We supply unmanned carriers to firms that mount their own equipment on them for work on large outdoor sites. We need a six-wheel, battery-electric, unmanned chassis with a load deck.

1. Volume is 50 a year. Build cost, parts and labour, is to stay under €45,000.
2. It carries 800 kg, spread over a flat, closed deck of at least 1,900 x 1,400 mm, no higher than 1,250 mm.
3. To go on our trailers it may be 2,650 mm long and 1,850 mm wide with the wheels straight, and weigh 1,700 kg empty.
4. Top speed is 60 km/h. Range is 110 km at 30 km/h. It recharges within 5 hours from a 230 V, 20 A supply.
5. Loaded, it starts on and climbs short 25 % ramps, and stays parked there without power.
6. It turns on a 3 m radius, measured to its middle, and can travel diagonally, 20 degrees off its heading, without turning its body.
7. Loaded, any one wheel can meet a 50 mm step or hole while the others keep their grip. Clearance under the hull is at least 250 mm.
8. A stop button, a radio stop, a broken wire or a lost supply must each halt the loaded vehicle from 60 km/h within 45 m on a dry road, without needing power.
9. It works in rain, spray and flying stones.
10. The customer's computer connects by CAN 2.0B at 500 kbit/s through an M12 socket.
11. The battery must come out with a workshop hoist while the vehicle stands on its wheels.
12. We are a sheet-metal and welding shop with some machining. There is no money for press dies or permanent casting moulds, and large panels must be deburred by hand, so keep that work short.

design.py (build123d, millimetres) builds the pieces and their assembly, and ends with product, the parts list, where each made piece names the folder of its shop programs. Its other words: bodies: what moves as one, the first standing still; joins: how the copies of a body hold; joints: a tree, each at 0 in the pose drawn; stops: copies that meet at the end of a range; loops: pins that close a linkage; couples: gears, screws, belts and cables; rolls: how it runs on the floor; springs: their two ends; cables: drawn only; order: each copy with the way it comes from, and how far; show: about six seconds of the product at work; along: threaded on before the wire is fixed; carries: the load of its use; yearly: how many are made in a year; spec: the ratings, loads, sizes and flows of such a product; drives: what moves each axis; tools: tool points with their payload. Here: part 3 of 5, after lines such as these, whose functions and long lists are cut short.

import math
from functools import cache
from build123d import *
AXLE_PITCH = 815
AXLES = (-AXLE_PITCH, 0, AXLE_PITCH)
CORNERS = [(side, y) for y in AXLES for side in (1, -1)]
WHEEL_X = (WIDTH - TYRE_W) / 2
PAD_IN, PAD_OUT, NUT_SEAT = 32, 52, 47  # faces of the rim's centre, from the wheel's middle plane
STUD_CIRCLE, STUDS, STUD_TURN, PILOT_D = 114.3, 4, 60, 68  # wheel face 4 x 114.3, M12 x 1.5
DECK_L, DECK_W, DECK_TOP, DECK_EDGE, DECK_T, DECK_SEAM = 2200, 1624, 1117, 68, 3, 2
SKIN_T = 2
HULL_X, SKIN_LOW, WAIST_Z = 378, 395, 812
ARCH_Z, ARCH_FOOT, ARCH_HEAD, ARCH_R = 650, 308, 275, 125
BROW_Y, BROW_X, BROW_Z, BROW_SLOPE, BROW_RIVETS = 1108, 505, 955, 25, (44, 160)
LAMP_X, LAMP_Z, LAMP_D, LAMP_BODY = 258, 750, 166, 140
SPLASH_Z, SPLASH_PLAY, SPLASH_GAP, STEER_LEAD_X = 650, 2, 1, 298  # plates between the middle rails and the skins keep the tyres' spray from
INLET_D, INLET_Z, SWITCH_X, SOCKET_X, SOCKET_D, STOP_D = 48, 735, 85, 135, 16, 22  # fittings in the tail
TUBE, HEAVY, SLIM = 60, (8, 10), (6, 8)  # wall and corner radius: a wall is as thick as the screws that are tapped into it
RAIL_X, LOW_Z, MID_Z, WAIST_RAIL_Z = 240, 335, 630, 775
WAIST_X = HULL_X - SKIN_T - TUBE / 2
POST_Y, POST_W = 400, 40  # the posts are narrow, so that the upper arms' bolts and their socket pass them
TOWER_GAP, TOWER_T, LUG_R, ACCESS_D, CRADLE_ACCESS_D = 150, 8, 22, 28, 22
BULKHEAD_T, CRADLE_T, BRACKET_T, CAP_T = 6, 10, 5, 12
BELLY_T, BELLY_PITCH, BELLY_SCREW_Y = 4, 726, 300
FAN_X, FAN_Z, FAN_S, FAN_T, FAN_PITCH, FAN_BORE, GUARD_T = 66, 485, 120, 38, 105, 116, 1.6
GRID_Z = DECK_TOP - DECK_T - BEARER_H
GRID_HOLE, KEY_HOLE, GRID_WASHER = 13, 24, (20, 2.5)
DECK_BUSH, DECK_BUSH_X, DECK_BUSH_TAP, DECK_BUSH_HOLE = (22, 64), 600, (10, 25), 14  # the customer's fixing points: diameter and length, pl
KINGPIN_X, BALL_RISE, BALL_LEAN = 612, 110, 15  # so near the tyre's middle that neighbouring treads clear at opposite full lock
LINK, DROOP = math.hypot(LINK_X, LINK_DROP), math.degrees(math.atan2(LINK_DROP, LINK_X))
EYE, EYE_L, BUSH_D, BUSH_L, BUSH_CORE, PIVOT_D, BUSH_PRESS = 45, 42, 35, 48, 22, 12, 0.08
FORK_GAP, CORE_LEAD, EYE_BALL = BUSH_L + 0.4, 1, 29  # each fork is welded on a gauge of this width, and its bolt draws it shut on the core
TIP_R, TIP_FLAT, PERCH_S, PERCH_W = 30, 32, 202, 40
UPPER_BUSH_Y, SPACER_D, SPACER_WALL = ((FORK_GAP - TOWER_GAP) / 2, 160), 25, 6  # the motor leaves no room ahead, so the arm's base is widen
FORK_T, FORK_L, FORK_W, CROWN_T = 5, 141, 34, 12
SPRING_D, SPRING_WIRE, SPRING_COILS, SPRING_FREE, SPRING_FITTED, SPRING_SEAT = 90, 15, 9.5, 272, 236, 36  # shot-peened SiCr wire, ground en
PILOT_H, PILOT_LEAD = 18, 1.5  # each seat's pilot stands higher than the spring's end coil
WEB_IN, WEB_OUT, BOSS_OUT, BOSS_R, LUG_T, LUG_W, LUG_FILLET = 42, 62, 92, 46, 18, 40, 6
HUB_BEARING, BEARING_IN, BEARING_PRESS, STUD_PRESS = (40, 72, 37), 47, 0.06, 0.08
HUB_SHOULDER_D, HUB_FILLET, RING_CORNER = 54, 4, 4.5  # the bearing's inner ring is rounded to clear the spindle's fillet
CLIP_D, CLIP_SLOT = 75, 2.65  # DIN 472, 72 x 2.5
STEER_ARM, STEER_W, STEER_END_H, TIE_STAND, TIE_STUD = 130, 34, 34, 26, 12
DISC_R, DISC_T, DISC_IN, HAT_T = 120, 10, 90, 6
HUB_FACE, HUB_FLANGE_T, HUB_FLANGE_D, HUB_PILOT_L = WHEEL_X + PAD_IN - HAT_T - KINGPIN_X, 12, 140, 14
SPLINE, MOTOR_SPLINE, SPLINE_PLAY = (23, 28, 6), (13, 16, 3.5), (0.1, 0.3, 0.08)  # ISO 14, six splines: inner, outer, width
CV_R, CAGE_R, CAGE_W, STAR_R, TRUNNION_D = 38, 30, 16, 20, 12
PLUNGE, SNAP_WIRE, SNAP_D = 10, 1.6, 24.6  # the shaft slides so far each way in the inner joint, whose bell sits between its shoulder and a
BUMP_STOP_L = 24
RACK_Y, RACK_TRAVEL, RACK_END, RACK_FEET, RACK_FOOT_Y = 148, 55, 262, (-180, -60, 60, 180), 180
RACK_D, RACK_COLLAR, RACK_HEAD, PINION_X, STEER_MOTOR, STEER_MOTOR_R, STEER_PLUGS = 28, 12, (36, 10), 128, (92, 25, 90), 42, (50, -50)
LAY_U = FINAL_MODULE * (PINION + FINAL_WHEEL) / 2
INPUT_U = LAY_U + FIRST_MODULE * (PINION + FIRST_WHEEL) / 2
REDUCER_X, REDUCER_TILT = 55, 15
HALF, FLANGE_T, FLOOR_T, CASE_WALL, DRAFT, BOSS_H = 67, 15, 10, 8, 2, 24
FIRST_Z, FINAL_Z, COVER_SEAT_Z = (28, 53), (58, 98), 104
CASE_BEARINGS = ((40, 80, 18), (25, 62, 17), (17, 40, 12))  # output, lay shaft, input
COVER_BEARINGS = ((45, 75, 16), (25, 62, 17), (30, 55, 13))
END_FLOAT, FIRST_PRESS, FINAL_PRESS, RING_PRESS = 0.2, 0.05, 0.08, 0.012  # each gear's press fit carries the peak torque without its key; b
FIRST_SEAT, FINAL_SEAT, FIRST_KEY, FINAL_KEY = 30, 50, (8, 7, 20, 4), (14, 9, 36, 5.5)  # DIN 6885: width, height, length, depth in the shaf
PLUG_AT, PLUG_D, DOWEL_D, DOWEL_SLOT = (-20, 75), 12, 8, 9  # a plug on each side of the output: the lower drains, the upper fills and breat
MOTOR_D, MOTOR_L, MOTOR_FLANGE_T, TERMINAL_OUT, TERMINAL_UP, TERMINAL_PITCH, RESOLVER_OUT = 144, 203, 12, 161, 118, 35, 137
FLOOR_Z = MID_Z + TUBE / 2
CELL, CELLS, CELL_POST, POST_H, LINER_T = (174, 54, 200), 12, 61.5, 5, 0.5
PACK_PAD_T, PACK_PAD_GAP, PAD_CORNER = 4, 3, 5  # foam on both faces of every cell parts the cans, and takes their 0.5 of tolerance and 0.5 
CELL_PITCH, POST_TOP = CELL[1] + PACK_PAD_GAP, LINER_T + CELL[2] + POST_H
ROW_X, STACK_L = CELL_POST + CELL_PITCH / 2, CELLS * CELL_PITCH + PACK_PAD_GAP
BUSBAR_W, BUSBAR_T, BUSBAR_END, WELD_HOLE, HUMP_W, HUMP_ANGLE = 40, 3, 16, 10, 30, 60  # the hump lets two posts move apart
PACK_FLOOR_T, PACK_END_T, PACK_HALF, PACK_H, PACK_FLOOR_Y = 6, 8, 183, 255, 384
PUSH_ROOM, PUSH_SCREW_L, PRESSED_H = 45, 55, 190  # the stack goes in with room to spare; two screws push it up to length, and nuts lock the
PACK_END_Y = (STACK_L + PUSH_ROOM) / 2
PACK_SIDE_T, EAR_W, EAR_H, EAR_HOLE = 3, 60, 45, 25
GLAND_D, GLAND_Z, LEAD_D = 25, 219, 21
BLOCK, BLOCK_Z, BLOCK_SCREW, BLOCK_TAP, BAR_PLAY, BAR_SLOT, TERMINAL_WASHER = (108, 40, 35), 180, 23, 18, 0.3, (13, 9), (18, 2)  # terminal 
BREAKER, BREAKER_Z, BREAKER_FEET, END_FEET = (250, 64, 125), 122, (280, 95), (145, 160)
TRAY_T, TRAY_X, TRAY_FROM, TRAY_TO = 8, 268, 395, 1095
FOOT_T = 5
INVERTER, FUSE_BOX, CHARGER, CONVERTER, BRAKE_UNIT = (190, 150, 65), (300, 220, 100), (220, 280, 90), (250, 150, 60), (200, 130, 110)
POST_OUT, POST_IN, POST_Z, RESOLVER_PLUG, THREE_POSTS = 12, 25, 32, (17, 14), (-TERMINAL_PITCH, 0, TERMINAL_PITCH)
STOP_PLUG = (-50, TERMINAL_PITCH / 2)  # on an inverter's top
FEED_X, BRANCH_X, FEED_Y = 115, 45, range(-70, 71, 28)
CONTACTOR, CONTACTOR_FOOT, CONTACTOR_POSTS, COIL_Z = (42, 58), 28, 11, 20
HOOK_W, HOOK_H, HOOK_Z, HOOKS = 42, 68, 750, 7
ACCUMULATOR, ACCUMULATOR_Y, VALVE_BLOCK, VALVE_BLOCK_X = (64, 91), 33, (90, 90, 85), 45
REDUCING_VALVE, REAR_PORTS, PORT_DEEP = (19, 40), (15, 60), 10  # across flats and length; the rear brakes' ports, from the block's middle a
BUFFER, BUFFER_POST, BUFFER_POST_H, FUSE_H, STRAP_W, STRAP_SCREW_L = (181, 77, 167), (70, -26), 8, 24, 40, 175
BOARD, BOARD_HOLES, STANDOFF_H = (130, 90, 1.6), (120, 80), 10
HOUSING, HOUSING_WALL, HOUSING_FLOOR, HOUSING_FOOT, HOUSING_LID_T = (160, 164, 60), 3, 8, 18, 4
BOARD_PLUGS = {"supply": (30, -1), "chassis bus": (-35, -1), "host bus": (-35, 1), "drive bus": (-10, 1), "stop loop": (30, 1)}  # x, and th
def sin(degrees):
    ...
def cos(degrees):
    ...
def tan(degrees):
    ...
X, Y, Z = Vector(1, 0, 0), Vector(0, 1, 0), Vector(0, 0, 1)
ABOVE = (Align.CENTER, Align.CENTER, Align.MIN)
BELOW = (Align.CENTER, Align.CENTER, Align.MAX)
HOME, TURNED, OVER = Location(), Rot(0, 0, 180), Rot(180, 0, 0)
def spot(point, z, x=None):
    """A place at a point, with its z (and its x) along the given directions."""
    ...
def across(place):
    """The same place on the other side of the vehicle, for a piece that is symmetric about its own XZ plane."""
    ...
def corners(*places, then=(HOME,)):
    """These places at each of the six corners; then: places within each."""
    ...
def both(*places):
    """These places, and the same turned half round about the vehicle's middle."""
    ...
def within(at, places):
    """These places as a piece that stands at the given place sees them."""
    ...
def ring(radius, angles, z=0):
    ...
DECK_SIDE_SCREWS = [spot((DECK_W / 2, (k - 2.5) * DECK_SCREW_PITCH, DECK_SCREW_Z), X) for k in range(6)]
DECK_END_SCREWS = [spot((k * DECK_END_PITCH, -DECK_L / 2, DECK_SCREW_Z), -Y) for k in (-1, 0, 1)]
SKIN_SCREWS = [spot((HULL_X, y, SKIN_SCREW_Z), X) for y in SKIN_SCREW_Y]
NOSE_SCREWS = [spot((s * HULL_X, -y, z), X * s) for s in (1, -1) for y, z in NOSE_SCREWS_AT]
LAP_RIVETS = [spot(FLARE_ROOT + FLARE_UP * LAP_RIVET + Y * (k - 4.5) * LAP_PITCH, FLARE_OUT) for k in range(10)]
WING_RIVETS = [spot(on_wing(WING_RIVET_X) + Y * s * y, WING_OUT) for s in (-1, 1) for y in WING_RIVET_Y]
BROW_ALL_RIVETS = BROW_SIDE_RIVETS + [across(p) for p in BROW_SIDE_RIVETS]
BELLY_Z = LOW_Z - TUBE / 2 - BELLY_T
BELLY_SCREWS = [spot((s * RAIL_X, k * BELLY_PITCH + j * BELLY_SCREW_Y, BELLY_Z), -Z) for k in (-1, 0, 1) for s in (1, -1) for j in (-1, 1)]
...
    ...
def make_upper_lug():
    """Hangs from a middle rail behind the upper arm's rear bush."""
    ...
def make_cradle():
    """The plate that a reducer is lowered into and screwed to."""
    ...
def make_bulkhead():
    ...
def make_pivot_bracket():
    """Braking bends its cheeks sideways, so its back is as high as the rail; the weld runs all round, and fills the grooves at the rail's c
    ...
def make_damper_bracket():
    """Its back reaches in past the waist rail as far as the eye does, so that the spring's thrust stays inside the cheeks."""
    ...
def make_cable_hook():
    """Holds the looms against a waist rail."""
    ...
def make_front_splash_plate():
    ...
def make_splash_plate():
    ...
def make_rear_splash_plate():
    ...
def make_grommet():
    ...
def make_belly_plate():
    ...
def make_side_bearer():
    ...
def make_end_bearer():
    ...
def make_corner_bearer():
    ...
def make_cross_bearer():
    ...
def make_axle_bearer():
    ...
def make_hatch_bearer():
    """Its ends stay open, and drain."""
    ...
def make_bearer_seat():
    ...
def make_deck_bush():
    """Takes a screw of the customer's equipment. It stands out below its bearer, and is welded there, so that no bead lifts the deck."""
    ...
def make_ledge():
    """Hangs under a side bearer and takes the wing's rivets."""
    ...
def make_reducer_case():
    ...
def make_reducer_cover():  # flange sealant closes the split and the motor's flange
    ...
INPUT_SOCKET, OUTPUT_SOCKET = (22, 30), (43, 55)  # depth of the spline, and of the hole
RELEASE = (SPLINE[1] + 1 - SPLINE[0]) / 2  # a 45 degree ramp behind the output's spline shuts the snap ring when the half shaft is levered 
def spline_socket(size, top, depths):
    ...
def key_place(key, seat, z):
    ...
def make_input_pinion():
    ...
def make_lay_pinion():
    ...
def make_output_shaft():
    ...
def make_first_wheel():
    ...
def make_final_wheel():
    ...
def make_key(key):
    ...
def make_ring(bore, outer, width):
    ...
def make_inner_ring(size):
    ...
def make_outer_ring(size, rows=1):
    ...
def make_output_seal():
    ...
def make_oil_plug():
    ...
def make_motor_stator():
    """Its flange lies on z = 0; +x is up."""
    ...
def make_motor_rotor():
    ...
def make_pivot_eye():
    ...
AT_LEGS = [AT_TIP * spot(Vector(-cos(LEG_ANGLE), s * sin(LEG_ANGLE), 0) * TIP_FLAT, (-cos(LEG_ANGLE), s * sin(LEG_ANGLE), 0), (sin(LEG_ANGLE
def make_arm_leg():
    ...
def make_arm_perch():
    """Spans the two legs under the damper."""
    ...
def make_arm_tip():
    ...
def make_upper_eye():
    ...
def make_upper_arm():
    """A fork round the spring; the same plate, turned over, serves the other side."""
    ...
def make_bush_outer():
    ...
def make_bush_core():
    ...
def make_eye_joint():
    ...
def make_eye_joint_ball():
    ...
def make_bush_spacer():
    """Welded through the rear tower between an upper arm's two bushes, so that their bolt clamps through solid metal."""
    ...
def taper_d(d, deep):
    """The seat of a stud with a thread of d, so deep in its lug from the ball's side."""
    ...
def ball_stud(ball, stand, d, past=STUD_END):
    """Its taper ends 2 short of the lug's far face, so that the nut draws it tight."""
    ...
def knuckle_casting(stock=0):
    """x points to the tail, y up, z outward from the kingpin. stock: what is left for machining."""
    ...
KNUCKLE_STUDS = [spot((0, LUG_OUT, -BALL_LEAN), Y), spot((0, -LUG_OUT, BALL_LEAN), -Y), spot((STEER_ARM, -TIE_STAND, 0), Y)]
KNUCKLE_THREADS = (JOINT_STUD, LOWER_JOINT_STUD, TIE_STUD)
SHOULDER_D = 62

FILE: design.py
def make_left_knuckle():
    r, clip = (HUB_BEARING[1] - BEARING_PRESS) / 2, BEARING_IN + HUB_BEARING[2]
    with BuildPart() as knuckle:
        add(knuckle_casting())
        bore = [(0, WEB_IN), (SHOULDER_D / 2, WEB_IN), (SHOULDER_D / 2, BEARING_IN), (r, BEARING_IN), (r, clip), (CLIP_D / 2, clip), (CLIP_D / 2, clip + CLIP_SLOT), (r, clip + CLIP_SLOT), (r, BOSS_OUT - 1), (r + 1, BOSS_OUT), (0, BOSS_OUT)]
        revolve(outline(bore, Plane.XZ), Axis.Z, mode=Mode.SUBTRACT)
        for place, d in zip(KNUCKLE_STUDS, KNUCKLE_THREADS):
            with Locations(place):
                Cone(taper_d(d, LUG_T) / 2, taper_d(d, 0) / 2, LUG_T, align=BELOW, mode=Mode.SUBTRACT)
        with Locations(*EARS):
            Hole(5.5, WEB_OUT - WEB_IN)
    return knuckle.part


def make_right_knuckle():
    with BuildPart() as knuckle:
        add(make_left_knuckle())
        mirror(about=Plane.XZ, mode=Mode.REPLACE)
    return knuckle.part


HUB_BACK = HUB_FACE - HUB_FLANGE_T
HUB_STEPS = [(HUB_BEARING[0] + RING_PRESS, BEARING_IN + 1, BEARING_IN + HUB_BEARING[2]), (HUB_SHOULDER_D, BEARING_IN + HUB_BEARING[2], HUB_BACK), (HUB_FLANGE_D, HUB_BACK, HUB_FACE), (PILOT_D, HUB_FACE, HUB_FACE + HUB_PILOT_L)]
NUT_WELL_D = 52


def make_hub():
    with BuildPart() as hub:
        turned(steps(*HUB_STEPS), {3: HUB_FILLET, 5: HUB_FILLET})
        with Locations((0, 0, HUB_FACE)):
            Cylinder(NUT_WELL_D / 2, HUB_PILOT_L, align=ABOVE, mode=Mode.SUBTRACT)
        spline_socket(SPLINE, HUB_FACE, (HUB_FACE - BEARING_IN,) * 2)
        with Locations(*ring(STUD_CIRCLE / 2, STUD_ANGLES, HUB_FACE)):
            Hole(6, HUB_FLANGE_T)
    return hub.part


STUD_L = WHEEL_X + NUT_SEAT - KINGPIN_X - HUB_BACK + 10


def make_wheel_stud():
    with BuildPart() as stud:
        turned(steps((18, -4, 0), (12 + STUD_PRESS, 0, HUB_FLANGE_T), (12, HUB_FLANGE_T, STUD_L)))
    return stud.part


INTERNAL_CIRCLIP_T = 2.5  # ring thickness
INTERNAL_CIRCLIP_LUG = 7.8  # height of the lugs, across the ring
INTERNAL_CIRCLIP_B = 6.4  # ring's width opposite the gap
INTERNAL_CIRCLIP_HOLE = 3  # plier holes
INTERNAL_CIRCLIP_GROOVE = 75  # groove diameter
INTERNAL_CIRCLIP_GAP = 9.6  # gap between the lugs, fitted


def make_internal_circlip_ring():
    outer = INTERNAL_CIRCLIP_GROOVE / 2  # it presses on the groove's floor
    reach, across = outer - INTERNAL_CIRCLIP_LUG + INTERNAL_CIRCLIP_HOLE, INTERNAL_CIRCLIP_GAP / 2 + INTERNAL_CIRCLIP_HOLE  # a plier hole from the middle of the ring, and of the gap
    turn = math.asin(across / reach)
    with BuildPart() as ring:
        with BuildSketch() as flat:
            Circle(outer + INTERNAL_CIRCLIP_B)
            with Locations((0, -0.2 * INTERNAL_CIRCLIP_B)):
                Circle(outer - 0.8 * INTERNAL_CIRCLIP_B, mode=Mode.SUBTRACT)  # off centre: the ring thins towards its lugs
            with Locations(Location((0, 0, 0), (0, 0, math.degrees(turn)))):
                with Locations((-INTERNAL_CIRCLIP_GAP / 4, -outer)):
                    Rectangle(2 * INTERNAL_CIRCLIP_HOLE + INTERNAL_CIRCLIP_GAP / 2, 2 * INTERNAL_CIRCLIP_LUG)
            mirror(about=Plane.YZ)
            Circle(outer, mode=Mode.INTERSECT)
            Rectangle(INTERNAL_CIRCLIP_GAP, 2 * outer, align=(Align.CENTER, Align.MAX), mode=Mode.SUBTRACT)
            fillet(flat.vertices(), 0.2 * INTERNAL_CIRCLIP_B)
            with Locations(*[(side * across, -reach * math.cos(turn)) for side in (-1, 1)]):
                Circle(INTERNAL_CIRCLIP_HOLE / 2, mode=Mode.SUBTRACT)  # for the pliers
        extrude(amount=INTERNAL_CIRCLIP_T)
    return ring.part


def make_brake_disc():
    hat_r = HUB_FLANGE_D / 2 + 1
    with BuildPart() as disc:
        turned([(PILOT_D / 2 + 0.05, HUB_FACE), (hat_r, HUB_FACE), (hat_r, DISC_IN), (DISC_R, DISC_IN), (DISC_R, DISC_IN + DISC_T), (hat_r + 6, DISC_IN + DISC_T), (hat_r + 6, HUB_FACE + HAT_T), (PILOT_D / 2 + 0.05, HUB_FACE + HAT_T)])
        with Locations(*ring(STUD_CIRCLE / 2, STUD_ANGLES)):
            Hole(6.5)
    return disc.part


PISTON_Y, PISTON_WALL = 108, 6
FRONT_PISTON, PISTON = 48, 34  # braking throws the load forward, so the front brakes take six tenths of it


def make_caliper(piston):
    with BuildPart() as caliper:
        section = [(84, WEB_OUT), (140, WEB_OUT), (148, WEB_OUT + 12), (148, DISC_IN + DISC_T + 8), (138, DISC_IN + DISC_T + 18), (88, DISC_IN + DISC_T + 18), (84, DISC_IN + DISC_T + 0.3), (DISC_R + 3, DISC_IN + DISC_T + 0.3), (DISC_R + 3, DISC_IN - 0.3), (84, DISC_IN - 0.3)]
        revolve(outline(section, Plane.XZ.rotated((0, 0, 180 - 34))), Axis.Z, 68)
        with Locations((-PISTON_Y, 0, 0)):
            Cylinder(piston / 2 + PISTON_WALL, WEB_OUT, align=ABOVE)  # piston and parking actuator
        with Locations(*EARS):
            Hole(5, WEB_OUT - WEB_IN + 20)
    return caliper.part


SHAFT_SEAT = REDUCER_X + 2 * HALF - INNER_CV.X
SNAP_Z = SHAFT_SEAT - OUTPUT_SOCKET[0] + RELEASE - SNAP_WIRE / 2 / sin(45)  # the ring lies on the ramp
HUB_NUT_H = 22


def hollow_bell(way):
    """The room of a joint's cage, open toward way * z."""
    Sphere(CAGE_R + 0.03, mode=Mode.SUBTRACT)
    revolve(outline([(0, 0), (CV_R * tan(55), way * CV_R), (0, way * CV_R)], Plane.XZ), Axis.Z, mode=Mode.SUBTRACT)
    Cylinder(TRUNNION_D / 2 + 0.03, 2 * CV_R - 8, rotation=(0, 90, 0), mode=Mode.SUBTRACT)


def make_inner_joint():
    """The plunging joint: its race is straight for the length of the plunge."""
    root, nose, groove = SPLINE[0] - SPLINE_PLAY[0], SNAP_Z - 8, SNAP_WIRE / 2 + 0.1
    with BuildPart() as joint:
        Sphere(CV_R)
        turned([(0, 0), (CV_R, 0), (CV_R, -48), (17, -66), (17, SHAFT_SEAT), (0, SHAFT_SEAT)])
        turned(steps((root, nose, SNAP_Z - groove), (root - 2 * SNAP_WIRE, SNAP_Z - groove, SNAP_Z + groove), (root, SNAP_Z + groove, SHAFT_SEAT + 3), lead=2))
        extrude(outline(spline_points(SPLINE, True), Plane.XY.offset(SHAFT_SEAT)), amount=OUTPUT_SOCKET[0] - RELEASE - 2, dir=-Z)
        hollow_bell(1)
        track = [(0, -PLUNGE - CAGE_R), (CAGE_R + 0.03, -PLUNGE - CAGE_R), (CAGE_R + 0.03, PLUNGE + CAGE_W / 2), (0, PLUNGE + CAGE_W / 2)]
        revolve(outline(track, Plane.XZ, {1: CAGE_R - 1}), Axis.Z, mode=Mode.SUBTRACT)
        with BuildSketch(Plane.YZ):
            SlotCenterToCenter(2 * PLUNGE, TRUNNION_D + 0.06, rotation=90)
        extrude(amount=CV_R - 4, both=True, mode=Mode.SUBTRACT)
    return joint.part


def make_snap_ring():
    with BuildPart() as wire:
        with BuildSketch(Plane.XZ):
            with Locations(((SNAP_D - SNAP_WIRE) / 2, 0)):
                Circle(SNAP_WIRE / 2)
        revolve(axis=Axis.Z, revolution_arc=320)
    return wire.part


def make_outer_joint():
    with BuildPart() as joint:
        Sphere(CV_R)
        turned([(0, 14), (CV_R - 3, 14), (CV_R - 3, 30), (HUB_SHOULDER_D / 2, 39), (HUB_SHOULDER_D / 2, BEARING_IN), (11, BEARING_IN), (11, HUB_FACE + HUB_NUT_H + 3), (0, HUB_FACE + HUB_NUT_H + 3)])
        extrude(outline(spline_points(SPLINE, True), Plane.XY.offset(BEARING_IN)), amount=HUB_FACE - BEARING_IN - 6, dir=Z)
        hollow_bell(-1)
    return joint.part


def make_joint_cage():
    with BuildPart() as cage:
        Sphere(CAGE_R)
        Cylinder(CV_R, CAGE_W, mode=Mode.INTERSECT)
        Cylinder(TRUNNION_D / 2, 2 * CV_R - 8.1, rotation=(0, 90, 0))
        Sphere(STAR_R + 0.03, mode=Mode.SUBTRACT)
        Cylinder(TRUNNION_D / 2 + 0.03, 2 * CV_R, rotation=(90, 0, 0), mode=Mode.SUBTRACT)
    return cage.part


def make_half_shaft():
    boot = [(0, 18), (35, 18), (37, 27), (28, 35), (31, 42), (22, 48), (25, 55), (17, 61), (20, 68), (14, 74), (14, 82), (12, 82)]
    with BuildPart() as shaft:
        turned(boot + [(r, LINK - z) for r, z in reversed(boot)])
        with Locations((0, 0, 0), (0, 0, LINK)):
            Sphere(CV_R + 0.03, mode=Mode.SUBTRACT)
            Sphere(STAR_R)
            Cylinder(TRUNNION_D / 2, 2 * CAGE_R - 3, rotation=(0, 90, 0))
        Cylinder(STAR_R / 2, LINK, align=ABOVE)
    return shaft.part


DAMPER_BASE, DAMPER_D, PISTON_D, SEAT_PILOT = DAMPER_L - FORK_L, 50, 42, SPRING_D / 2 - SPRING_WIRE - 1
BUMP_STOP_AT = SPRING_SEAT + 6
DAMPER_MOUTH = BUMP_STOP_AT + BUMP_STOP_L - DAMPER_RANGE[0]


def make_damper_rod():
    """The upper eye, the spring's upper seat, rod and piston; z runs down the damper. The pilot is a cup round the bump stop."""
    piston, skirt, cup = DAMPER_MOUTH + 10 + DAMPER_RANGE[1], SPRING_SEAT + PILOT_H, DAMPER_D / 2 + 1
    with BuildPart() as rod:
        Cylinder(EYE / 2, EYE_L, rotation=(90, 0, 0))
        turned([(0, 0), (11, 0), (11, SPRING_SEAT - 10), (SPRING_D / 2 + 1, SPRING_SEAT - 4), (SPRING_D / 2 + 1, SPRING_SEAT), (SEAT_PILOT, SPRING_SEAT), (SEAT_PILOT, skirt - PILOT_LEAD), (SEAT_PILOT - PILOT_LEAD, skirt), (cup, skirt), (cup, BUMP_STOP_AT), (8, BUMP_STOP_AT), (8, piston), (PISTON_D / 2 - 0.03, piston), (PISTON_D / 2 - 0.03, piston + 16), (0, piston + 16)])
        Cylinder(BUSH_D / 2, EYE_L, rotation=(90, 0, 0), mode=Mode.SUBTRACT)
    return rod.part


def make_bump_stop():
    with BuildPart() as stop:
        turned([(8, 0), (21, 0), (21, 8), (17, 11), (20, 15), (15, BUMP_STOP_L), (8, BUMP_STOP_L)])
    return stop.part


def make_damper_body():
    r = DAMPER_D / 2
    with BuildPart() as body:
        turned([(8.03, DAMPER_MOUTH), (r, DAMPER_MOUTH), (r, DAMPER_BASE - 8), (FORK_W / 2, DAMPER_BASE), (6, DAMPER_BASE), (6, DAMPER_BASE - 22), (0, DAMPER_BASE - 22), (0, DAMPER_BASE - 30), (PISTON_D / 2, DAMPER_BASE - 30), (PISTON_D / 2, DAMPER_MOUTH + 10), (8.03, DAMPER_MOUTH + 10)])
    return body.part


def make_spring_seat():
    with BuildPart() as seat:
        turned([(DAMPER_D / 2, -PILOT_H), (SEAT_PILOT - PILOT_LEAD, -PILOT_H), (SEAT_PILOT, PILOT_LEAD - PILOT_H), (SEAT_PILOT, 0), (SPRING_D / 2 + 1, 0), (SPRING_D / 2 + 1, 6), (DAMPER_D / 2 + 5, 12), (DAMPER_D / 2, 12)])
    return seat.part


def make_spring():
    return make_ring(SPRING_D - 2 * SPRING_WIRE, SPRING_D, SPRING_FITTED)


def make_fork_cheek():
    """One of the two legs that pass the half shaft on their way down to the wishbone."""
    with BuildPart() as cheek:
        with BuildSketch():
            Rectangle(FORK_L, FORK_W, align=(Align.MAX, Align.CENTER))
            Circle(FORK_W / 2)
            Circle(PIVOT_D / 2 + 0.15, mode=Mode.SUBTRACT)
        extrude(amount=FORK_T / 2, both=True)
    return cheek.part


def make_fork_crown():
    with BuildPart() as crown:
        Box(FORK_GAP, FORK_W, CROWN_T, align=ABOVE)
        Hole(6.25)
    return crown.part


TIE_BALL_D, RACK_STAND = 22, INNER_CV.X - RACK_END

def make_tie_rod():
    length = TIE_WAY.length
    with BuildPart() as rod:
        revolve(outline([(-5.5, 0), (-5.5, 15), (14, 16), (24, 9), (length - 62, 9), (length - 62, 11), (length - 10, 11), (length - 10, 0)]), Axis.X)
        with BuildSketch(Plane.YZ.offset(length - 72)):
            RegularPolygon(12, 6, major_radius=False)  # lock nut that sets the toe
        extrude(amount=9)
        with Locations((length, 0, -5.5)):
            Cylinder(17, 21, align=ABOVE)
        with Locations((0, 0, 0), (length, 0, 0)):
            Sphere(TIE_BALL_D / 2 + 0.03, mode=Mode.SUBTRACT)
    return rod.part


def make_tie_rod_outer_stud():
    return ball_stud(TIE_BALL_D, TIE_STAND, TIE_STUD)


def make_tie_rod_inner_stud():
    with BuildPart() as stud:
        Sphere(TIE_BALL_D / 2)
        turned([(0, 0), (TIE_BALL_D / 4, 0), (TIE_BALL_D / 4, RACK_STAND - 12), (7, RACK_STAND - 8), (7, RACK_STAND + 18), (0, RACK_STAND + 18)])
        hexagon(19, RACK_STAND - 8, RACK_STAND)
    return stud.part


RACK_START = RACK_TRAVEL + 1


def make_steering_housing():
    """Rack tube and foot, and for each of the two racks a worm box and a motor; the origin lies between the racks."""
    half, floor, foot = RACK_END - RACK_COLLAR - RACK_TRAVEL, LOW_Z + TUBE / 2 - RACK_BALL.Z, RACK_FOOT_Y - RACK_Y
    with BuildPart() as housing:
        Cylinder(24, 2 * half, rotation=(0, 90, 0))
        extrude(outline([(-8, 0), (-8, floor), (foot + 12, floor), (foot + 12, floor + 10), (8, floor + 10), (8, 0)], Plane.YZ, {4: 6}), amount=half, both=True)
        with Locations((-PINION_X, 46, -26), (PINION_X, 46, -26)):
            Cylinder(40, 80, align=ABOVE)  # worm wheel on the pinion
            Cylinder(26, 98, align=ABOVE)  # angle sensor
        with Locations(spot((0, *STEER_MOTOR[:2]), X)):
            Cylinder(26, 2 * PINION_X + 70)
            Cylinder(STEER_MOTOR_R, 2 * STEER_MOTOR[2])
        with Locations(*((x, *STEER_MOTOR[:2]) for x in STEER_PLUGS)):
            Cylinder(10, STEER_MOTOR_R + POST_OUT, align=ABOVE)
        Cylinder(RACK_D / 2 + 0.03, 2 * half, rotation=(0, 90, 0), mode=Mode.SUBTRACT)
        Cylinder(RACK_HEAD[0] / 2 + 0.03, 2 * (RACK_START + RACK_HEAD[1] + RACK_TRAVEL), rotation=(0, 90, 0), mode=Mode.SUBTRACT)
        with Locations(*within(Pos(0, RACK_Y, RACK_BALL.Z), RACK_SCREWS)):
            Hole(4.5, 10)
    return housing.part


def make_steering_rack():
    """Its head stops it on the way out, its collar on the way in."""
    head, neck, collar = RACK_HEAD[0] / 2, RACK_START + RACK_HEAD[1], RACK_END - RACK_COLLAR
    with BuildPart() as rack:
        revolve(outline([(RACK_START, 0), (RACK_START, head), (neck, head), (neck, RACK_D / 2), (collar, RACK_D / 2), (collar, 20), (RACK_END, 20), (RACK_END, 7), (RACK_END - 22, 7), (RACK_END - 22, 0)]), Axis.X)
    return rack.part


# ---------------------------------------------------------------- battery and electrics

def make_cell():
    with BuildPart() as cell:
        Box(*CELL, align=ABOVE)
        with Locations((-CELL_POST, 0, CELL[2]), (CELL_POST, 0, CELL[2])):
            Cylinder(9, POST_H, align=ABOVE)
    return cell.part


def humped_bar(end):
    """A bar along x with a hump at the origin, from a cell's post at -x to the given end."""
    start, high = -CELL_PITCH / 2 - BUSBAR_END, HUMP_W / 2 * tan(HUMP_ANGLE)
    extrude(strip([(start, 0), (-HUMP_W / 2, 0), (0, high), (HUMP_W / 2, 0), (end, 0)], BUSBAR_T, Plane.XZ), amount=BUSBAR_W / 2, both=True)
    with Locations((-CELL_PITCH / 2, 0, BUSBAR_T)):
        Hole(WELD_HOLE / 2, BUSBAR_T)  # the weld runs round this hole


def make_busbar():
    with BuildPart() as bar:
        humped_bar(CELL_PITCH / 2 + BUSBAR_END)
        with Locations((CELL_PITCH / 2, 0, BUSBAR_T)):
            Hole(WELD_HOLE / 2, BUSBAR_T)
    return bar.part


def make_pack_floor():
    with BuildPart() as floor:
        with BuildSketch():
            RectangleRounded(2 * TRAY_X, 2 * PACK_FLOOR_Y, 10)
        extrude(amount=-PACK_FLOOR_T)
        with Locations(*within(AT_PACK, PACK_SCREWS)):
            Hole(4.5)
        with Locations(*LID_SCREWS):
            Hole(3)
    return floor.part


def pack_end():
    """The ear at its top takes a shackle of the hoist."""
    plane, top = Plane((0, -PACK_END_Y, 0), X, -Y), PACK_H - 0.5
    wall(plane, mirrored([(0.5 - PACK_HALF, 0), (0.5 - PACK_HALF, top), (-EAR_W / 2, top), (-EAR_W / 2, PACK_H + EAR_H)]), PACK_END_T, {1: 3, 3: 20, 4: 20, 6: 3})
    with Locations(plane.location * Pos(0, PACK_H + EAR_H / 2 - 2)):
        Hole(EAR_HOLE / 2 + 0.5)


def make_pack_end():
    with BuildPart() as end:
        pack_end()
        with Locations(*GLANDS):
            Hole(GLAND_D / 2)
        with Locations(*(TURNED * AT_MONITOR * p for p in END_SCREWS)):
            Hole(3)
    return end.part


def make_pack_front():
    """The breaker's terminal block comes in by its window."""
    with BuildPart() as front:
        pack_end()
        with BuildSketch(Plane((0, -PACK_END_Y, BLOCK_Z + BLOCK[2] / 2), X, -Y)):
            RectangleRounded(BLOCK[0] + 1, BLOCK[2] + 1, 4)
        extrude(amount=PACK_END_T, mode=Mode.SUBTRACT)
        with Locations(*(AT_BREAKER * p for p in BREAKER_SCREWS)):
            Hole(3)
        with Locations(*PUSH_SCREWS):
            Hole(5)
    return front.part


def make_pressure_plate():
    with BuildPart() as plate:
        with BuildSketch(Plane((0, STACK_Y, LINER_T + CELL[2] / 2), X, -Y)):
            RectangleRounded(2 * ROW_X + CELL[0], CELL[2], 4)
        extrude(amount=PACK_END_T)
    return plate.part


def make_cell_liner():
    """Keeps the cans off the steel floor and sides."""
    x, length = PACK_HALF - 1 - PACK_SIDE_T, 2 * PACK_END_Y - 16
    with BuildPart() as liner:
        extrude(strip(mirrored([(-x, CELL[2]), (-x, 0)]), LINER_T, Plane.XZ), amount=length / 2, both=True)
    return liner.part


def make_pack_side():
    """Ties the two end plates together against the swelling of the cells."""
    with BuildPart() as side:
        wall(Plane.YZ.offset(PACK_HALF - 1 - PACK_SIDE_T), mirrored([(-PACK_END_Y, 0), (-PACK_END_Y, CELL[2])]), PACK_SIDE_T)
    return side.part


def make_terminal_bar():
    """From an end cell's post to the terminal block. It is screwed down there first, and then welded to the post."""
    screw = (AT_TERMINAL_BARS[0].inverse() * TERMINALS[0]).position.X
    with BuildPart() as bar:
        humped_bar(screw + BAR_SLOT[0] - 1)
        with BuildSketch():
            with Locations((screw, 0)):
                SlotOverall(*BAR_SLOT)
        extrude(amount=BUSBAR_T, mode=Mode.SUBTRACT)
    return bar.part


def make_terminal_block():
    """The breaker's two terminals, in an insulating block that the front plate holds; each bar lies between ribs, which take its screw's torque."""
    face = -PACK_END_Y - PACK_END_T
    with BuildPart() as block:
        with BuildSketch(Plane((0, face, BLOCK_Z + BLOCK[2] / 2), X, -Y)):
            RectangleRounded(BLOCK[0], BLOCK[2], 4)
        extrude(amount=-BLOCK[1])
        with Locations(*TERMINALS):
            with Locations((0, PACK_END_T + 1 - BLOCK_SCREW)):
                Box(BUSBAR_W + 2 * BAR_PLAY, BLOCK[1], BLOCK[2], align=(Align.CENTER, Align.MIN, Align.MIN), mode=Mode.SUBTRACT)
            Hole(4, BLOCK_TAP)
    return block.part


def make_battery_breaker():
    """Main fuse and service disconnect; its gasket closes the front plate's window. Its foot lies on z = 0, and +y is up."""
    with BuildPart() as breaker:
        Box(BREAKER_FEET[0] + 24, BREAKER[2], FOOT_T, align=ABOVE)
        Box(BREAKER[0], BREAKER[2], BREAKER[1], align=ABOVE)
        with Locations((0, BREAKER[2] / 2, BREAKER[1] / 2 + 6)):
            Box(90, 28, 40, align=(Align.CENTER, Align.MIN, Align.CENTER))  # the plug that is pulled for service
        with Locations(*((s * BRANCH_X, GLAND_Z - AT_BREAKER.position.Z, BREAKER[1]) for s in (1, -1))):
            Cylinder(15, POST_OUT, align=ABOVE)
        with Locations(*BREAKER_SCREWS):
            Hole(3.3)
    return breaker.part


def make_pack_pad():
    with BuildPart() as pad:
        with BuildSketch():
            RectangleRounded(2 * ROW_X + CELL[0], PRESSED_H, PAD_CORNER)
        extrude(amount=PACK_PAD_T / 2, both=True)
    return pad.part


def make_pack_lid():  # bedded in sealant under its feet and round the end plates
    with BuildPart() as lid:
        extrude(hat(PACK_HALF, PACK_H, 30, Plane.XZ), amount=PACK_END_Y + PACK_END_T, both=True)
        with Locations(*LID_SCREWS):
            Hole(3.3, 3)
        with Locations(*both(Pos(0, PACK_END_Y + PACK_END_T, PACK_H))):
            Box(EAR_W + 2, 2 * PACK_END_T + 1, 3 * SKIN_T, mode=Mode.SUBTRACT)
    return lid.part


def make_buffer_strap():
    """A cross that two long screws draw down on the battery; its lips shut in the battery's ends."""
    plane, x, y, arm, half = Plane.XY.offset(BUFFER[2]), BUFFER[0] / 2 + 0.5 - SKIN_T, BUFFER[1] / 2 + 14, 12, STRAP_W / 2
    with BuildPart() as strap:
        wall(plane, mirrored([(-half, -y), (-half, -arm), (-x, -arm), (-x, arm), (-half, arm), (-half, y)]), SKIN_T)
        for s in (1, -1):
            wall(bend(plane, (s * x, s * arm), (s * x, -s * arm), -90, SKIN_T), [(0, 0), (0, 20), (2 * arm, 20), (2 * arm, 0)], SKIN_T)
        with Locations(*STRAP_SCREWS):
            Hole(3.3, 3)
    return strap.part


def make_controller_case():
    """A sealed box; each of its five sockets has a short lead to the board."""
    with BuildPart() as case:
        with BuildSketch():
            RectangleRounded(*HOUSING[:2], 7)
        extrude(amount=HOUSING[2])
        with BuildSketch(Plane.XY.offset(HOUSING_FLOOR)):
            RectangleRounded(HOUSING[0] - 2 * HOUSING_WALL, HOUSING[1] - 2 * HOUSING_WALL, 4)
            with GridLocations(HOUSING[0] - 14, HOUSING[1] - 14, 2, 2):
                Circle(6, mode=Mode.SUBTRACT)
        extrude(amount=HOUSING[2], mode=Mode.SUBTRACT)
        Box(HOUSING[0] + 4, HOUSING[1] + 2 * HOUSING_FOOT, FOOT_T, align=ABOVE)
        with Locations(*AT_SOCKETS.values()):
            Cylinder(9, POST_OUT, align=ABOVE)
        for places, d, deep in ((HOUSING_FEET, 6.6, FOOT_T), (STANDOFFS, 3, HOUSING_FLOOR - 1), (HOUSING_BOSSES, 4, 12)):
            with Locations(*places):
                Hole(d / 2, deep)
    return case.part


def make_controller_lid():
    with BuildPart() as lid:
        with BuildSketch(Plane.XY.offset(HOUSING[2])):
            RectangleRounded(*HOUSING[:2], 7)
        extrude(amount=HOUSING_LID_T)
        with Locations(*HOUSING_BOSSES):
            Hole(2.25)
    return lid.part


def equipment_tray(end):
    with BuildPart() as plate:
        with BuildSketch(Plane.XY.offset(FLOOR_Z)):
            with Locations((0, end * (TRAY_FROM + TRAY_TO) / 2)):
                RectangleRounded(2 * TRAY_X, TRAY_TO - TRAY_FROM, 10)
        extrude(amount=TRAY_T)
        for places, d in ((TRAY_SCREWS, 6.6), (UNIT_SCREWS + HOUSING_SCREWS + STRAP_TAPS, 6)):
            with Locations(*places):
                Hole(d / 2, 20)
    return plate.part


def make_front_tray():
    return equipment_tray(-1)


def make_rear_tray():
    return equipment_tray(1)


def power_unit(size, plugs=()):
    """A sealed electric unit on a foot plate; if it has a row of plugs (their y), fins fill the rest of its top."""
    Box(size[0], size[1], FOOT_T, align=ABOVE)
    extrude(outline(mirrored([(16 - size[1] / 2, 0), (16 - size[1] / 2, size[2])]), Plane.YZ, {1: 4, 2: 4}), amount=size[0] / 2, both=True)
    with Locations(*feet(size)):
        Hole(3.3, FOOT_T)
    if plugs:
        with Locations((POST_IN, 0, size[2])):
            with GridLocations(0, (size[1] - 50) / 6, 1, 6):
                Box(size[0] - 2 * POST_IN - 10, 8, 16, mode=Mode.SUBTRACT)
        with Locations(*((POST_IN - size[0] / 2, y, size[2]) for y in plugs)):
            Cylinder(9, POST_OUT, align=ABOVE)


def make_inverter():
    with BuildPart() as unit:
        power_unit(INVERTER, THREE_POSTS)
        with Locations(*(spot((INVERTER[0] / 2, y, POST_Z), X) for y in THREE_POSTS)):
            Cylinder(9, POST_OUT, align=ABOVE)
        with Locations(spot((INVERTER[0] / 2, *RESOLVER_PLUG), X), (*STOP_PLUG, INVERTER[2])):
            Cylinder(6, POST_OUT, align=ABOVE)
    return unit.part


def make_fuse_box():
    with BuildPart() as unit:
        power_unit(FUSE_BOX)
        with Locations(*((s * x, y, FUSE_BOX[2]) for s in (1, -1) for x in (BRANCH_X, FEED_X) for y in FEED_Y), *((0, y, FUSE_BOX[2]) for y in FEED_Y[2:4])):
            Cylinder(10, POST_OUT, align=ABOVE)
    return unit.part


def make_charger():
    with BuildPart() as unit:
        power_unit(CHARGER, THREE_POSTS)
    return unit.part


def make_converter():
    with BuildPart() as unit:
        power_unit(CONVERTER, (-30, 0, 30))
    return unit.part


def make_contactor():
    with BuildPart() as contactor:
        with BuildSketch():
            RectangleRounded(2 * CONTACTOR_FOOT + 16, CONTACTOR[0] + 2, 8)
        extrude(amount=FOOT_T)
        Cylinder(CONTACTOR[0] / 2, CONTACTOR[1], align=ABOVE)
        with Locations(*((0, s * CONTACTOR_POSTS, CONTACTOR[1]) for s in (1, -1))):
            Cylinder(8, POST_OUT, align=ABOVE)
        with Locations(*CONTACTOR_FEET):
            Hole(3.3, FOOT_T)
    return contactor.part


def make_brake_unit():
    with BuildPart() as unit:
        Box(BRAKE_UNIT[0], BRAKE_UNIT[1], FOOT_T, align=ABOVE)
        with Locations((VALVE_BLOCK_X, 0, 0)):
            Box(*VALVE_BLOCK, align=ABOVE)
        with Locations(spot((0, 0, 47), -X)):
            Cylinder(40, 90, align=ABOVE)  # motor of the master cylinder
        with Locations((-22, 0, 70)):
            Cylinder(18, BRAKE_UNIT[2] - 70, align=ABOVE)  # reservoir
        with Locations(*AT_ACCUMULATORS):
            Hole(9, 16)
        with Locations(*AT_VALVES):
            Hole(5, PORT_DEEP + 2)
        with Locations(*feet(BRAKE_UNIT)):
            Hole(3.3, FOOT_T)
    return unit.part


def make_brake_accumulator():
    r, high = ACCUMULATOR[0] / 2, ACCUMULATOR[1]
    with BuildPart() as accumulator:
        turned([(0, -12), (9, -12), (9, 0), (12, 0), (12, 12), (r, 12), (r, high), (0, high)], {5: 18, 6: 26})
        hexagon(27, 2, 10)
    return accumulator.part


def make_proportioning_valve():
    """Screwed into a rear brake's port, behind the master cylinder and the emergency valve alike."""
    flats, length = REDUCING_VALVE
    with BuildPart() as valve:
        turned(steps((10, -PORT_DEEP, 0), (flats - 1, 0, length)))
        hexagon(flats, length - 12, length - 2)
    return valve.part


def make_buffer_battery():
    with BuildPart() as battery:
        Box(*BUFFER, align=ABOVE)
        chamfer(battery.edges().group_by(Axis.Z)[-1], 2)
        with Locations(*((s * BUFFER_POST[0], BUFFER_POST[1], BUFFER[2]) for s in (1, -1))):
            Cylinder(7, BUFFER_POST_H, align=ABOVE)
            with Locations((0, 0, BUFFER_POST_H)):
                Hole(3, 10)
    return battery.part


def make_terminal_fuse():
    """Screwed on the buffer battery's plus post; the leads go on its stud."""
    with BuildPart() as fuse:
        Box(22, 22, FUSE_H - 10, align=ABOVE)
        Cylinder(4, FUSE_H, align=ABOVE)
        Cylinder(3, 8, align=BELOW)
    return fuse.part


def make_battery_monitor():
    with BuildPart() as monitor:
        Box(2 * END_FEET[0] + 24, 40, FOOT_T, align=ABOVE)
        with Locations((0, -20, 0)):
            Box(150, 90, 30, align=ABOVE)
        with Locations(*END_SCREWS):
            Hole(3.3)
    return monitor.part


def make_gland():
    with BuildPart() as gland:
        with BuildSketch():
            RegularPolygon(14, 6, major_radius=False)
        extrude(amount=6)
        turned([(0, -PACK_END_T), (GLAND_D / 2, -PACK_END_T), (GLAND_D / 2, 0), (13, 6), (13, 18), (10, 24), (0, 24)])
        Hole(8.1)
    return gland.part


def make_controller_board():
    with BuildPart() as board:
        with BuildSketch():
            Rectangle(*BOARD[:2])
            with GridLocations(*BOARD_HOLES, 2, 2):
                Circle(1.6, mode=Mode.SUBTRACT)
            with Locations(*((x + s, edge * (BOARD[1] / 2 - 4.58)) for name, (x, edge) in BOARD_PLUGS.items() for s in ((-3.85, 3.85) if name == "supply" else (0,)))):
                Circle(1.5, mode=Mode.SUBTRACT)  # pegs of the Molex Micro-Fit 3.0 sockets
        extrude(amount=BOARD[2])
    return board.part


def make_standoff():
    with BuildPart() as standoff:
        with BuildSketch():
            RegularPolygon(2.75, 6, major_radius=False)
        extrude(amount=STANDOFF_H)
        Cylinder(1.5, 6, align=BELOW)
        with Locations((0, 0, STANDOFF_H)):
            Hole(1.5, 7)
    return standoff.part


def make_fan_frame():
    with BuildPart() as frame:
        with BuildSketch():
            RectangleRounded(FAN_S, FAN_S, 6)
            Circle(FAN_BORE / 2, mode=Mode.SUBTRACT)
            with GridLocations(FAN_PITCH, FAN_PITCH, 2, 2):
                Circle(2.15, mode=Mode.SUBTRACT)
        extrude(amount=FAN_T)
        Cylinder(27, 4.5, align=ABOVE)
        Cylinder(4, FAN_T - 10, align=ABOVE)
        Box(FAN_BORE + 1, 5, 4.5, align=ABOVE)
        Box(5, FAN_BORE + 1, 4.5, align=ABOVE)
    return frame.part


def make_fan_guard():
    """Keeps a finger that comes through the grille off the blades."""
    with BuildPart() as guard:
        with BuildSketch():
            for r in range(FAN_BORE // 2 + 2, 10, -8):
                Circle(r)
                Circle(r - GUARD_T, mode=Mode.SUBTRACT)
            for a in (45, -45):
                Rectangle(FAN_PITCH / cos(45), 2 * GUARD_T, rotation=a)
            with GridLocations(FAN_PITCH, FAN_PITCH, 2, 2):
                Circle(4.5)
                Circle(2.15, mode=Mode.SUBTRACT)
        extrude(amount=GUARD_T)
    return guard.part


def make_fan_rotor():
    with BuildPart() as rotor:
        with Locations((0, 0, 20)):
            Cylinder(27, 28)
            for k in range(5):
                with Locations(Rot(0, 0, 72 * k) * Pos(38, 0) * Rot(45, 0, 0)):
                    Box(33, 34, 1.6)
        Cylinder(4.03, FAN_T - 10, align=ABOVE, mode=Mode.SUBTRACT)
    return rotor.part


def panel_fitting(d, collar, high, deep):
    with BuildPart() as fitting:
        turned([(0, -deep), (d / 2, -deep), (d / 2, 0), (collar / 2, 0), (collar / 2, high - 1), (collar / 2 - 1, high), (0, high)])
    return fitting.part


def make_stop_body():
    return panel_fitting(STOP_D, 30, 6, 45)


def make_stop_head():
    with BuildPart() as head:
        turned([(0, 6), (9, 6), (9, 11), (20, 11), (20, 22), (0, 22)], {4: 8})
    return head.part


def make_charge_inlet():
    return panel_fitting(INLET_D, 66, 16, 40)


def make_main_switch():
    with BuildPart() as switch:
        add(panel_fitting(INLET_D, 66, 10, 36))
        with Locations((0, 0, 10)):
            Cone(22, 20, 6, align=ABOVE)
            Box(12, 38, 12, align=ABOVE)
    return switch.part


def make_host_socket():
    return panel_fitting(SOCKET_D, 20, 14, 18)


def make_radio_receiver():
    return panel_fitting(SOCKET_D, 64, 20, 18)


# ---------------------------------------------------------------- standard fasteners

def hexagon(flats, z0, z1, mode=Mode.ADD):
    with BuildSketch(Plane.XY.offset(z0)) as sketch:
        RegularPolygon(flats / 2, 6, major_radius=False)
    extrude(sketch.sketch, amount=z1 - z0, mode=mode)


def make_cap_screw(d, length):
    head, key = {3: (5.5, 2.5), 4: (7, 3), 6: (10, 5), 8: (13, 6), 10: (16, 8), 12: (18, 10)}[d]
    with BuildPart() as screw:
        turned([(0, -length), (d / 2, -length), (d / 2, 0), (head / 2, 0), (head / 2, d), (0, d)])
        hexagon(key, d / 2, d, Mode.SUBTRACT)
    return screw.part


def make_washer_screw(d, length, washer):
    with BuildPart() as screw:
        with Locations((0, 0, washer[1])):
            add(make_cap_screw(d, length))
        Cylinder(washer[0] / 2, washer[1], align=ABOVE)
    return screw.part


def make_push_screw():
    with BuildPart() as screw:
        Cylinder(5, PUSH_SCREW_L, align=BELOW)
        hexagon(16, 0, 6.4)
    return screw.part


def make_deck_plug():
    """A set screw that closes a deck bush while it isn't in use."""
    with BuildPart() as plug:
        Cylinder(DECK_BUSH_TAP[0] / 2, 12, align=BELOW)
        hexagon(5, -5, 0, Mode.SUBTRACT)
    return plug.part


def make_button_screw(d, length):
    head, high, key = {6: (10.5, 3.3, 4), 8: (14, 4.4, 5)}[d]
    with BuildPart() as screw:
        turned([(0, -length), (d / 2, -length), (d / 2, 0), (head / 2, 0), (head / 2, 0.35 * high), (0.3 * head, high), (0, high)])
        hexagon(key, 0.4 * high, high, Mode.SUBTRACT)
    return screw.part


def make_pivot_bolt(length):
    with BuildPart() as bolt:
        Cylinder(PIVOT_D / 2, length, align=BELOW)
        hexagon(18, 0, 7.5)
    return bolt.part


def make_nut(d, flats, high):
    with BuildPart() as nut:
        hexagon(flats, 0, high)
        Hole(d / 2)
    return nut.part


def make_earth_screw():
    with BuildPart() as screw:
        turned([(0, -8), (3, -8), (3, 0), (6, 0), (6, 2), (0, 2)])  # the lugs and the washer under its head
        hexagon(10, 2, 6)
    return screw.part


def make_clinch_nut():
    with BuildPart() as nut:
        turned([(3, -0.9), (4.35, -0.9), (4.35, 0), (5.5, 0), (5.5, 4), (3, 4)])
    return nut.part


def make_rivet():
    grip = 2 * SKIN_T
    with BuildPart() as rivet:
        turned([(0, -grip - 5), (3.4, -grip - 5), (3.4, -grip), (2.4, -grip), (2.4, 0), (5, 0), (2.6, 2), (0, 2)])
    return rivet.part


def make_dowel():
    with BuildPart() as dowel:
        turned(steps((DOWEL_D, 0, 20), lead=0.8))
    return dowel.part


# ---------------------------------------------------------------- assembly

def each(piece, places):
    return [place * piece for place in places]


def in_reducer(*places):
    return corners(AT_REDUCER, then=places)


def in_knuckle(*places):
    return corners(AT_KNUCKLE, then=places)


def in_hub(*places):
    return corners(AT_HUB, then=places)


def in_wheel(*places):
    return corners(AT_WHEEL, then=places)


def oil_plugs(level):
    """The lower (0) or the upper (1) plug of each reducer."""
    return [sorted(pair, key=lambda p: p.position.Z)[level] for pair in zip(*map(in_reducer, PLUGS))]


def case_bearing(k):
    return Pos(SHAFTS_U[k], 0, BOSS_H - CASE_BEARINGS[k][2])


def cover_bearing(k):
    return Pos(SHAFTS_U[k], 0, COVER_SEAT_Z)


PIVOT_SIDES = (-1, 1, 1, 1)  # the side from which each short pivot bolt goes in
AT_RACKS = [Pos(0, y + RACK_Y, RACK_BALL.Z) for y in AXLES]
AT_GLANDS = [AT_PACK * TURNED * p for p in GLANDS]
AT_SPLASH_PLATES = [Pos(0, y, SPLASH_Z - SKIN_T / 2) * Rot(0, 90 - 90 * side, 0) for side, y in CORNERS]
AT_UPPER_ARMS = [p if side > 0 else p * OVER for p, (side, _) in zip(corners(AT_UPPER), CORNERS)]

if __name__ == "__main__":
    assembly = Compound(children=[
        *each(make_lower_rail(), both(AT_LOW_RAIL)),  # Lower rail
        *each(make_middle_rail(), both(AT_MID_RAIL)),  # Middle rail
        *each(make_waist_rail(), both(AT_WAIST_RAIL)),  # Waist rail
        *each(make_cross_member(), AT_CROSS_MEMBERS),  # Cross member
        *each(make_rack_member(), AT_RACK_MEMBERS),  # Rack member
        *each(make_frame_post(), [Pos(s * RAIL_X, y, (LOW_Z + MID_Z) / 2) for y in (-POST_Y, POST_Y) for s in (1, -1)]),  # Frame post
        *each(make_deck_post(), corners(Pos(WAIST_X, 0, GRID_Z - CAP_T - DECK_POST_L / 2))),  # Deck post
        *each(make_post_cap(), corners(Pos(WAIST_X, 0, GRID_Z - CAP_T))),  # Post cap
        *each(make_tower_plate(), corners(Pos(0, -(TOWER_GAP + TOWER_T) / 2, 0))),  # Tower plate
        *each(make_rear_tower_plate(), corners(Pos(0, (TOWER_GAP + TOWER_T) / 2, 0))),  # Rear tower plate
        *each(make_upper_lug(), corners(Pos(0, UPPER_LUG_Y, 0))),  # Upper lug
        *each(make_bush_spacer(), corners(spot(UPPER_PIVOT + Y * sum(UPPER_BUSH_Y) / 2, Y))),  # Bush spacer
        *each(make_cradle(), [Pos(side * (CRADLE_X + CRADLE_T / 2) - CRADLE_T / 2, y, 0) for side, y in CORNERS]),  # Cradle
        *each(deburred(make_bulkhead(), BULKHEAD_T), both(HOME)),  # Bulkhead
        *each(make_pivot_bracket(), corners(Pos(PIVOTS[0]), Pos(PIVOTS[1]))),  # Pivot bracket
        *each(make_damper_bracket(), corners(spot(DAMPER_HEAD, X, -Z))),  # Damper bracket
        *each(make_cable_hook(), both(*(Pos(0, (k - HOOKS // 2) * AXLE_PITCH / 3, 0) for k in range(HOOKS)))),  # Cable hook
        *each(make_front_splash_plate(), AT_SPLASH_PLATES[:2]),  # Front splash plate
        *each(deburred(make_splash_plate()), AT_SPLASH_PLATES[:4]),  # Splash plate
        *each(make_rear_splash_plate(), AT_SPLASH_PLATES[4:]),  # Rear splash plate
        *each(make_grommet(), corners(*MOTOR_GROMMETS, STEER_GROMMET)),  # Grommet
        *each(deburred(make_arch_liner()), corners(HOME)),  # Arch liner
        *each(make_button_screw(6, 12), corners(*LINER_SCREWS)),  # Liner screw, thread lock
        *each(make_side_bearer(), both(AT_SIDE_BEARER)),  # Side bearer
        *each(make_end_bearer(), both(AT_END_BEARER)),  # End bearer
        *each(make_corner_bearer(), both(AT_CORNER_BEARER, across(AT_CORNER_BEARER))),  # Corner bearer
        *each(make_axle_bearer(), AT_BEARERS[::6]),  # Axle bearer
        *each(make_cross_bearer(), AT_BEARERS[1::4]),  # Cross bearer
        *each(make_hatch_bearer(), AT_BEARERS[2:5]),  # Hatch bearer
        *each(make_bearer_seat(), AT_SEATS),  # Bearer seat
        *each(make_deck_bush(), DECK_BUSHES),  # Deck bush
        *each(make_deck_plug(), DECK_BUSHES),  # Deck plug, nylon patch
        *each(make_ledge(), both(HOME)),  # Ledge
        *each(make_washer_screw(10, 20, GRID_WASHER), GRID_SCREWS + SEAT_SCREWS),  # Grid screw, thread lock
        *each(deburred(make_belly_plate(), BELLY_T), [Pos(0, k * BELLY_PITCH, BELLY_Z) for k in (-1, 0, 1)]),  # Belly plate
        *each(make_button_screw(8, 12), BELLY_SCREWS),  # Belly screw, thread lock
        *each(deburred(make_deck_half(), DECK_T, DECK_T), both(HOME)),  # Deck half
        *each(make_deck_gasket(), both(AT_GASKET)),  # Deck gasket
        Pos(0, -DECK_SEAM / 2, DECK_TOP) * make_seam_seal(),  # Seam seal-1

        *each(make_button_screw(6, 16), both(*DECK_SIDE_SCREWS, *DECK_END_SCREWS)),  # Deck screw, thread lock
        *each(deburred(make_side_skin(), shortest=30), both(HOME)),  # Side skin
        *each(make_cowl(), corners(Pos(HULL_X, 0, ARCH_Z))),  # Cowl
        *each(make_button_screw(6, 12), both(*SKIN_SCREWS) + both(*NOSE_SCREWS)),  # Skin screw, thread lock
        *each(deburred(make_flare()), both(HOME)),  # Flare
        *each(deburred(make_wing(), shortest=20), both(HOME)),  # Wing
        *each(deburred(make_corner_plate()), both(AT_CORNER_PLATE, across(AT_CORNER_PLATE))),  # Corner plate
        *each(deburred(make_end_panel()), both(HOME)),  # End panel
        *each(deburred(make_brow(), shortest=7, open_to_hand=lambda edge: edge.center().Y < 10 - BROW_Y), both(HOME)),  # Brow
        *each(make_rivet(), both(*LAP_RIVETS) + both(*WING_RIVETS) + both(*BROW_ALL_RIVETS)),  # Blind rivet
        HOME * deburred(make_nose()),  # Nose-1
        TURNED * deburred(make_tail()),  # Tail-1
        *each(make_gusset(), both(AT_GUSSET, across(AT_GUSSET) * OVER)),  # Gusset
        *each(make_clinch_nut(), [p * Pos(0, 0, -2 * SKIN_T) * OVER for p in both(*NOSE_SCREWS)]),  # Clinch nut
        *each(make_headlamp_body(), LAMPS),  # Headlamp
        *each(make_headlamp_lens(), LAMPS),  # Headlamp lens
        *each(make_ring_nut(LAMP_BODY, LAMP_BODY + 16, 8), LAMPS),  # Headlamp ring
        *each(make_reducer_case(), in_reducer(HOME)),  # Reducer case
        *each(make_reducer_cover(), in_reducer(Pos(0, 0, 2 * HALF) * OVER)),  # Reducer cover
        *each(make_output_shaft(), in_reducer(HOME)),  # Output shaft
        *each(make_final_wheel(), in_reducer(Pos(0, 0, FINAL_Z[0]))),  # Final gear
        *each(make_key(FINAL_KEY), in_reducer(key_place(FINAL_KEY, FINAL_SEAT, FINAL_Z))),  # Final key
        *each(make_lay_pinion(), in_reducer(Pos(LAY_U, 0))),  # Lay pinion
        *each(make_first_wheel(), in_reducer(Pos(LAY_U, 0, FIRST_Z[0]))),  # First gear
        *each(make_key(FIRST_KEY), in_reducer(Pos(LAY_U, 0) * key_place(FIRST_KEY, FIRST_SEAT, FIRST_Z))),  # First key
        *each(make_input_pinion(), in_reducer(Pos(INPUT_U, 0))),  # Input pinion
        *each(make_inner_ring(CASE_BEARINGS[0]), in_reducer(case_bearing(0))),  # Output back bearing inner
        *each(make_outer_ring(CASE_BEARINGS[0]), in_reducer(case_bearing(0))),  # Output back bearing outer
        *each(make_inner_ring(COVER_BEARINGS[0]), in_reducer(cover_bearing(0))),  # Output front bearing inner
        *each(make_outer_ring(COVER_BEARINGS[0]), in_reducer(cover_bearing(0))),  # Output front bearing outer
        *each(make_inner_ring(CASE_BEARINGS[1]), in_reducer(case_bearing(1), cover_bearing(1))),  # Lay bearing inner
        *each(make_outer_ring(CASE_BEARINGS[1]), in_reducer(case_bearing(1), cover_bearing(1))),  # Lay bearing outer
        *each(make_inner_ring(CASE_BEARINGS[2]), in_reducer(case_bearing(2))),  # Input back bearing inner
        *each(make_outer_ring(CASE_BEARINGS[2]), in_reducer(case_bearing(2))),  # Input back bearing outer
        *each(make_inner_ring(COVER_BEARINGS[2]), in_reducer(cover_bearing(2))),  # Input front bearing inner
        *each(make_outer_ring(COVER_BEARINGS[2]), in_reducer(cover_bearing(2))),  # Input front bearing outer
        *each(make_output_seal(), in_reducer(Pos(0, 0, 2 * HALF - 1) * OVER)),  # Output seal
        *each(make_dowel(), in_reducer(*(p * Pos(0, 0, HALF - 10) for p in DOWELS))),  # Case dowel
        *each(make_cap_screw(8, 25), in_reducer(*(p * Pos(0, 0, HALF + FLANGE_T) for p in CASE_SCREWS))),  # Case screw, thread lock
        *each(make_oil_plug(), oil_plugs(0)),  # Drain plug
        *each(make_oil_plug(), oil_plugs(1)),  # Filler plug
        *each(make_oil_plug(), in_reducer(LEVEL_PLUG)),  # Level plug
        *each(make_cap_screw(10, 40), corners(*(AT_REDUCER * p * Pos(0, 0, HALF + FLANGE_T) for p in MOUNTS))),  # Cradle screw, thread lock
        *each(make_motor_stator(), corners(AT_MOTOR)),  # Motor stator
        *each(make_motor_rotor(), in_reducer(Pos(INPUT_U, 0, 2 * HALF))),  # Motor rotor
        *each(make_cap_screw(8, 25), in_reducer(*(p * Pos(0, 0, 2 * HALF + MOTOR_FLANGE_T) for p in MOTOR_SCREWS))),  # Motor screw, thread lock
        *each(make_inner_joint(), in_reducer(Pos(0, 0, INNER_CV.X - REDUCER_X))),  # Inner joint
        *each(make_snap_ring(), in_reducer(Pos(0, 0, INNER_CV.X - REDUCER_X + SNAP_Z))),  # Snap ring
        *each(make_half_shaft(), corners(AT_SHAFT)),  # Half shaft
        *each(make_joint_cage(), corners(*CAGES)),  # Joint cage
        *each(make_outer_joint(), in_hub(HOME)),  # Outer joint
        *each(make_arm_tip(), corners(AT_TIP)),  # Arm tip
        *each(make_arm_leg(), corners(*AT_LEGS)),  # Arm leg
        *each(make_arm_perch(), corners(AT_LOWER * spot((PERCH_S, 0, 0), Y, X))),  # Arm perch
        *each(make_pivot_eye(), corners(*(AT_LOWER * spot((0, s * PIVOT_Y, 0), Y, X) for s in (-1, 1)), AT_PERCH_EYE * spot((0, 0, 0), Y, X))),  # Pivot eye
        *each(make_upper_arm(), AT_UPPER_ARMS),  # Upper arm
        *each(make_upper_eye(), corners(*UPPER_BUSHES)),  # Upper eye
        *each(make_bush_outer(), corners(*BUSHES)),  # Bush
        *each(make_bush_core(), corners(*BUSHES)),  # Bush core
        *each(make_eye_joint(), corners(*DAMPER_EYES)),  # Eye joint
        *each(make_eye_joint_ball(), corners(*DAMPER_EYES)),  # Eye joint ball
        *each(make_pivot_bolt(80), corners(*(spot(p + Y * s * c, Y * s) for p, s, c in zip(PIVOTS, PIVOT_SIDES, CHEEKS)))),  # Pivot bolt
        *each(make_pivot_bolt(300), corners(spot(UPPER_PIVOT + Y * (UPPER_LUG_Y + TOWER_T / 2), Y))),  # Upper bolt
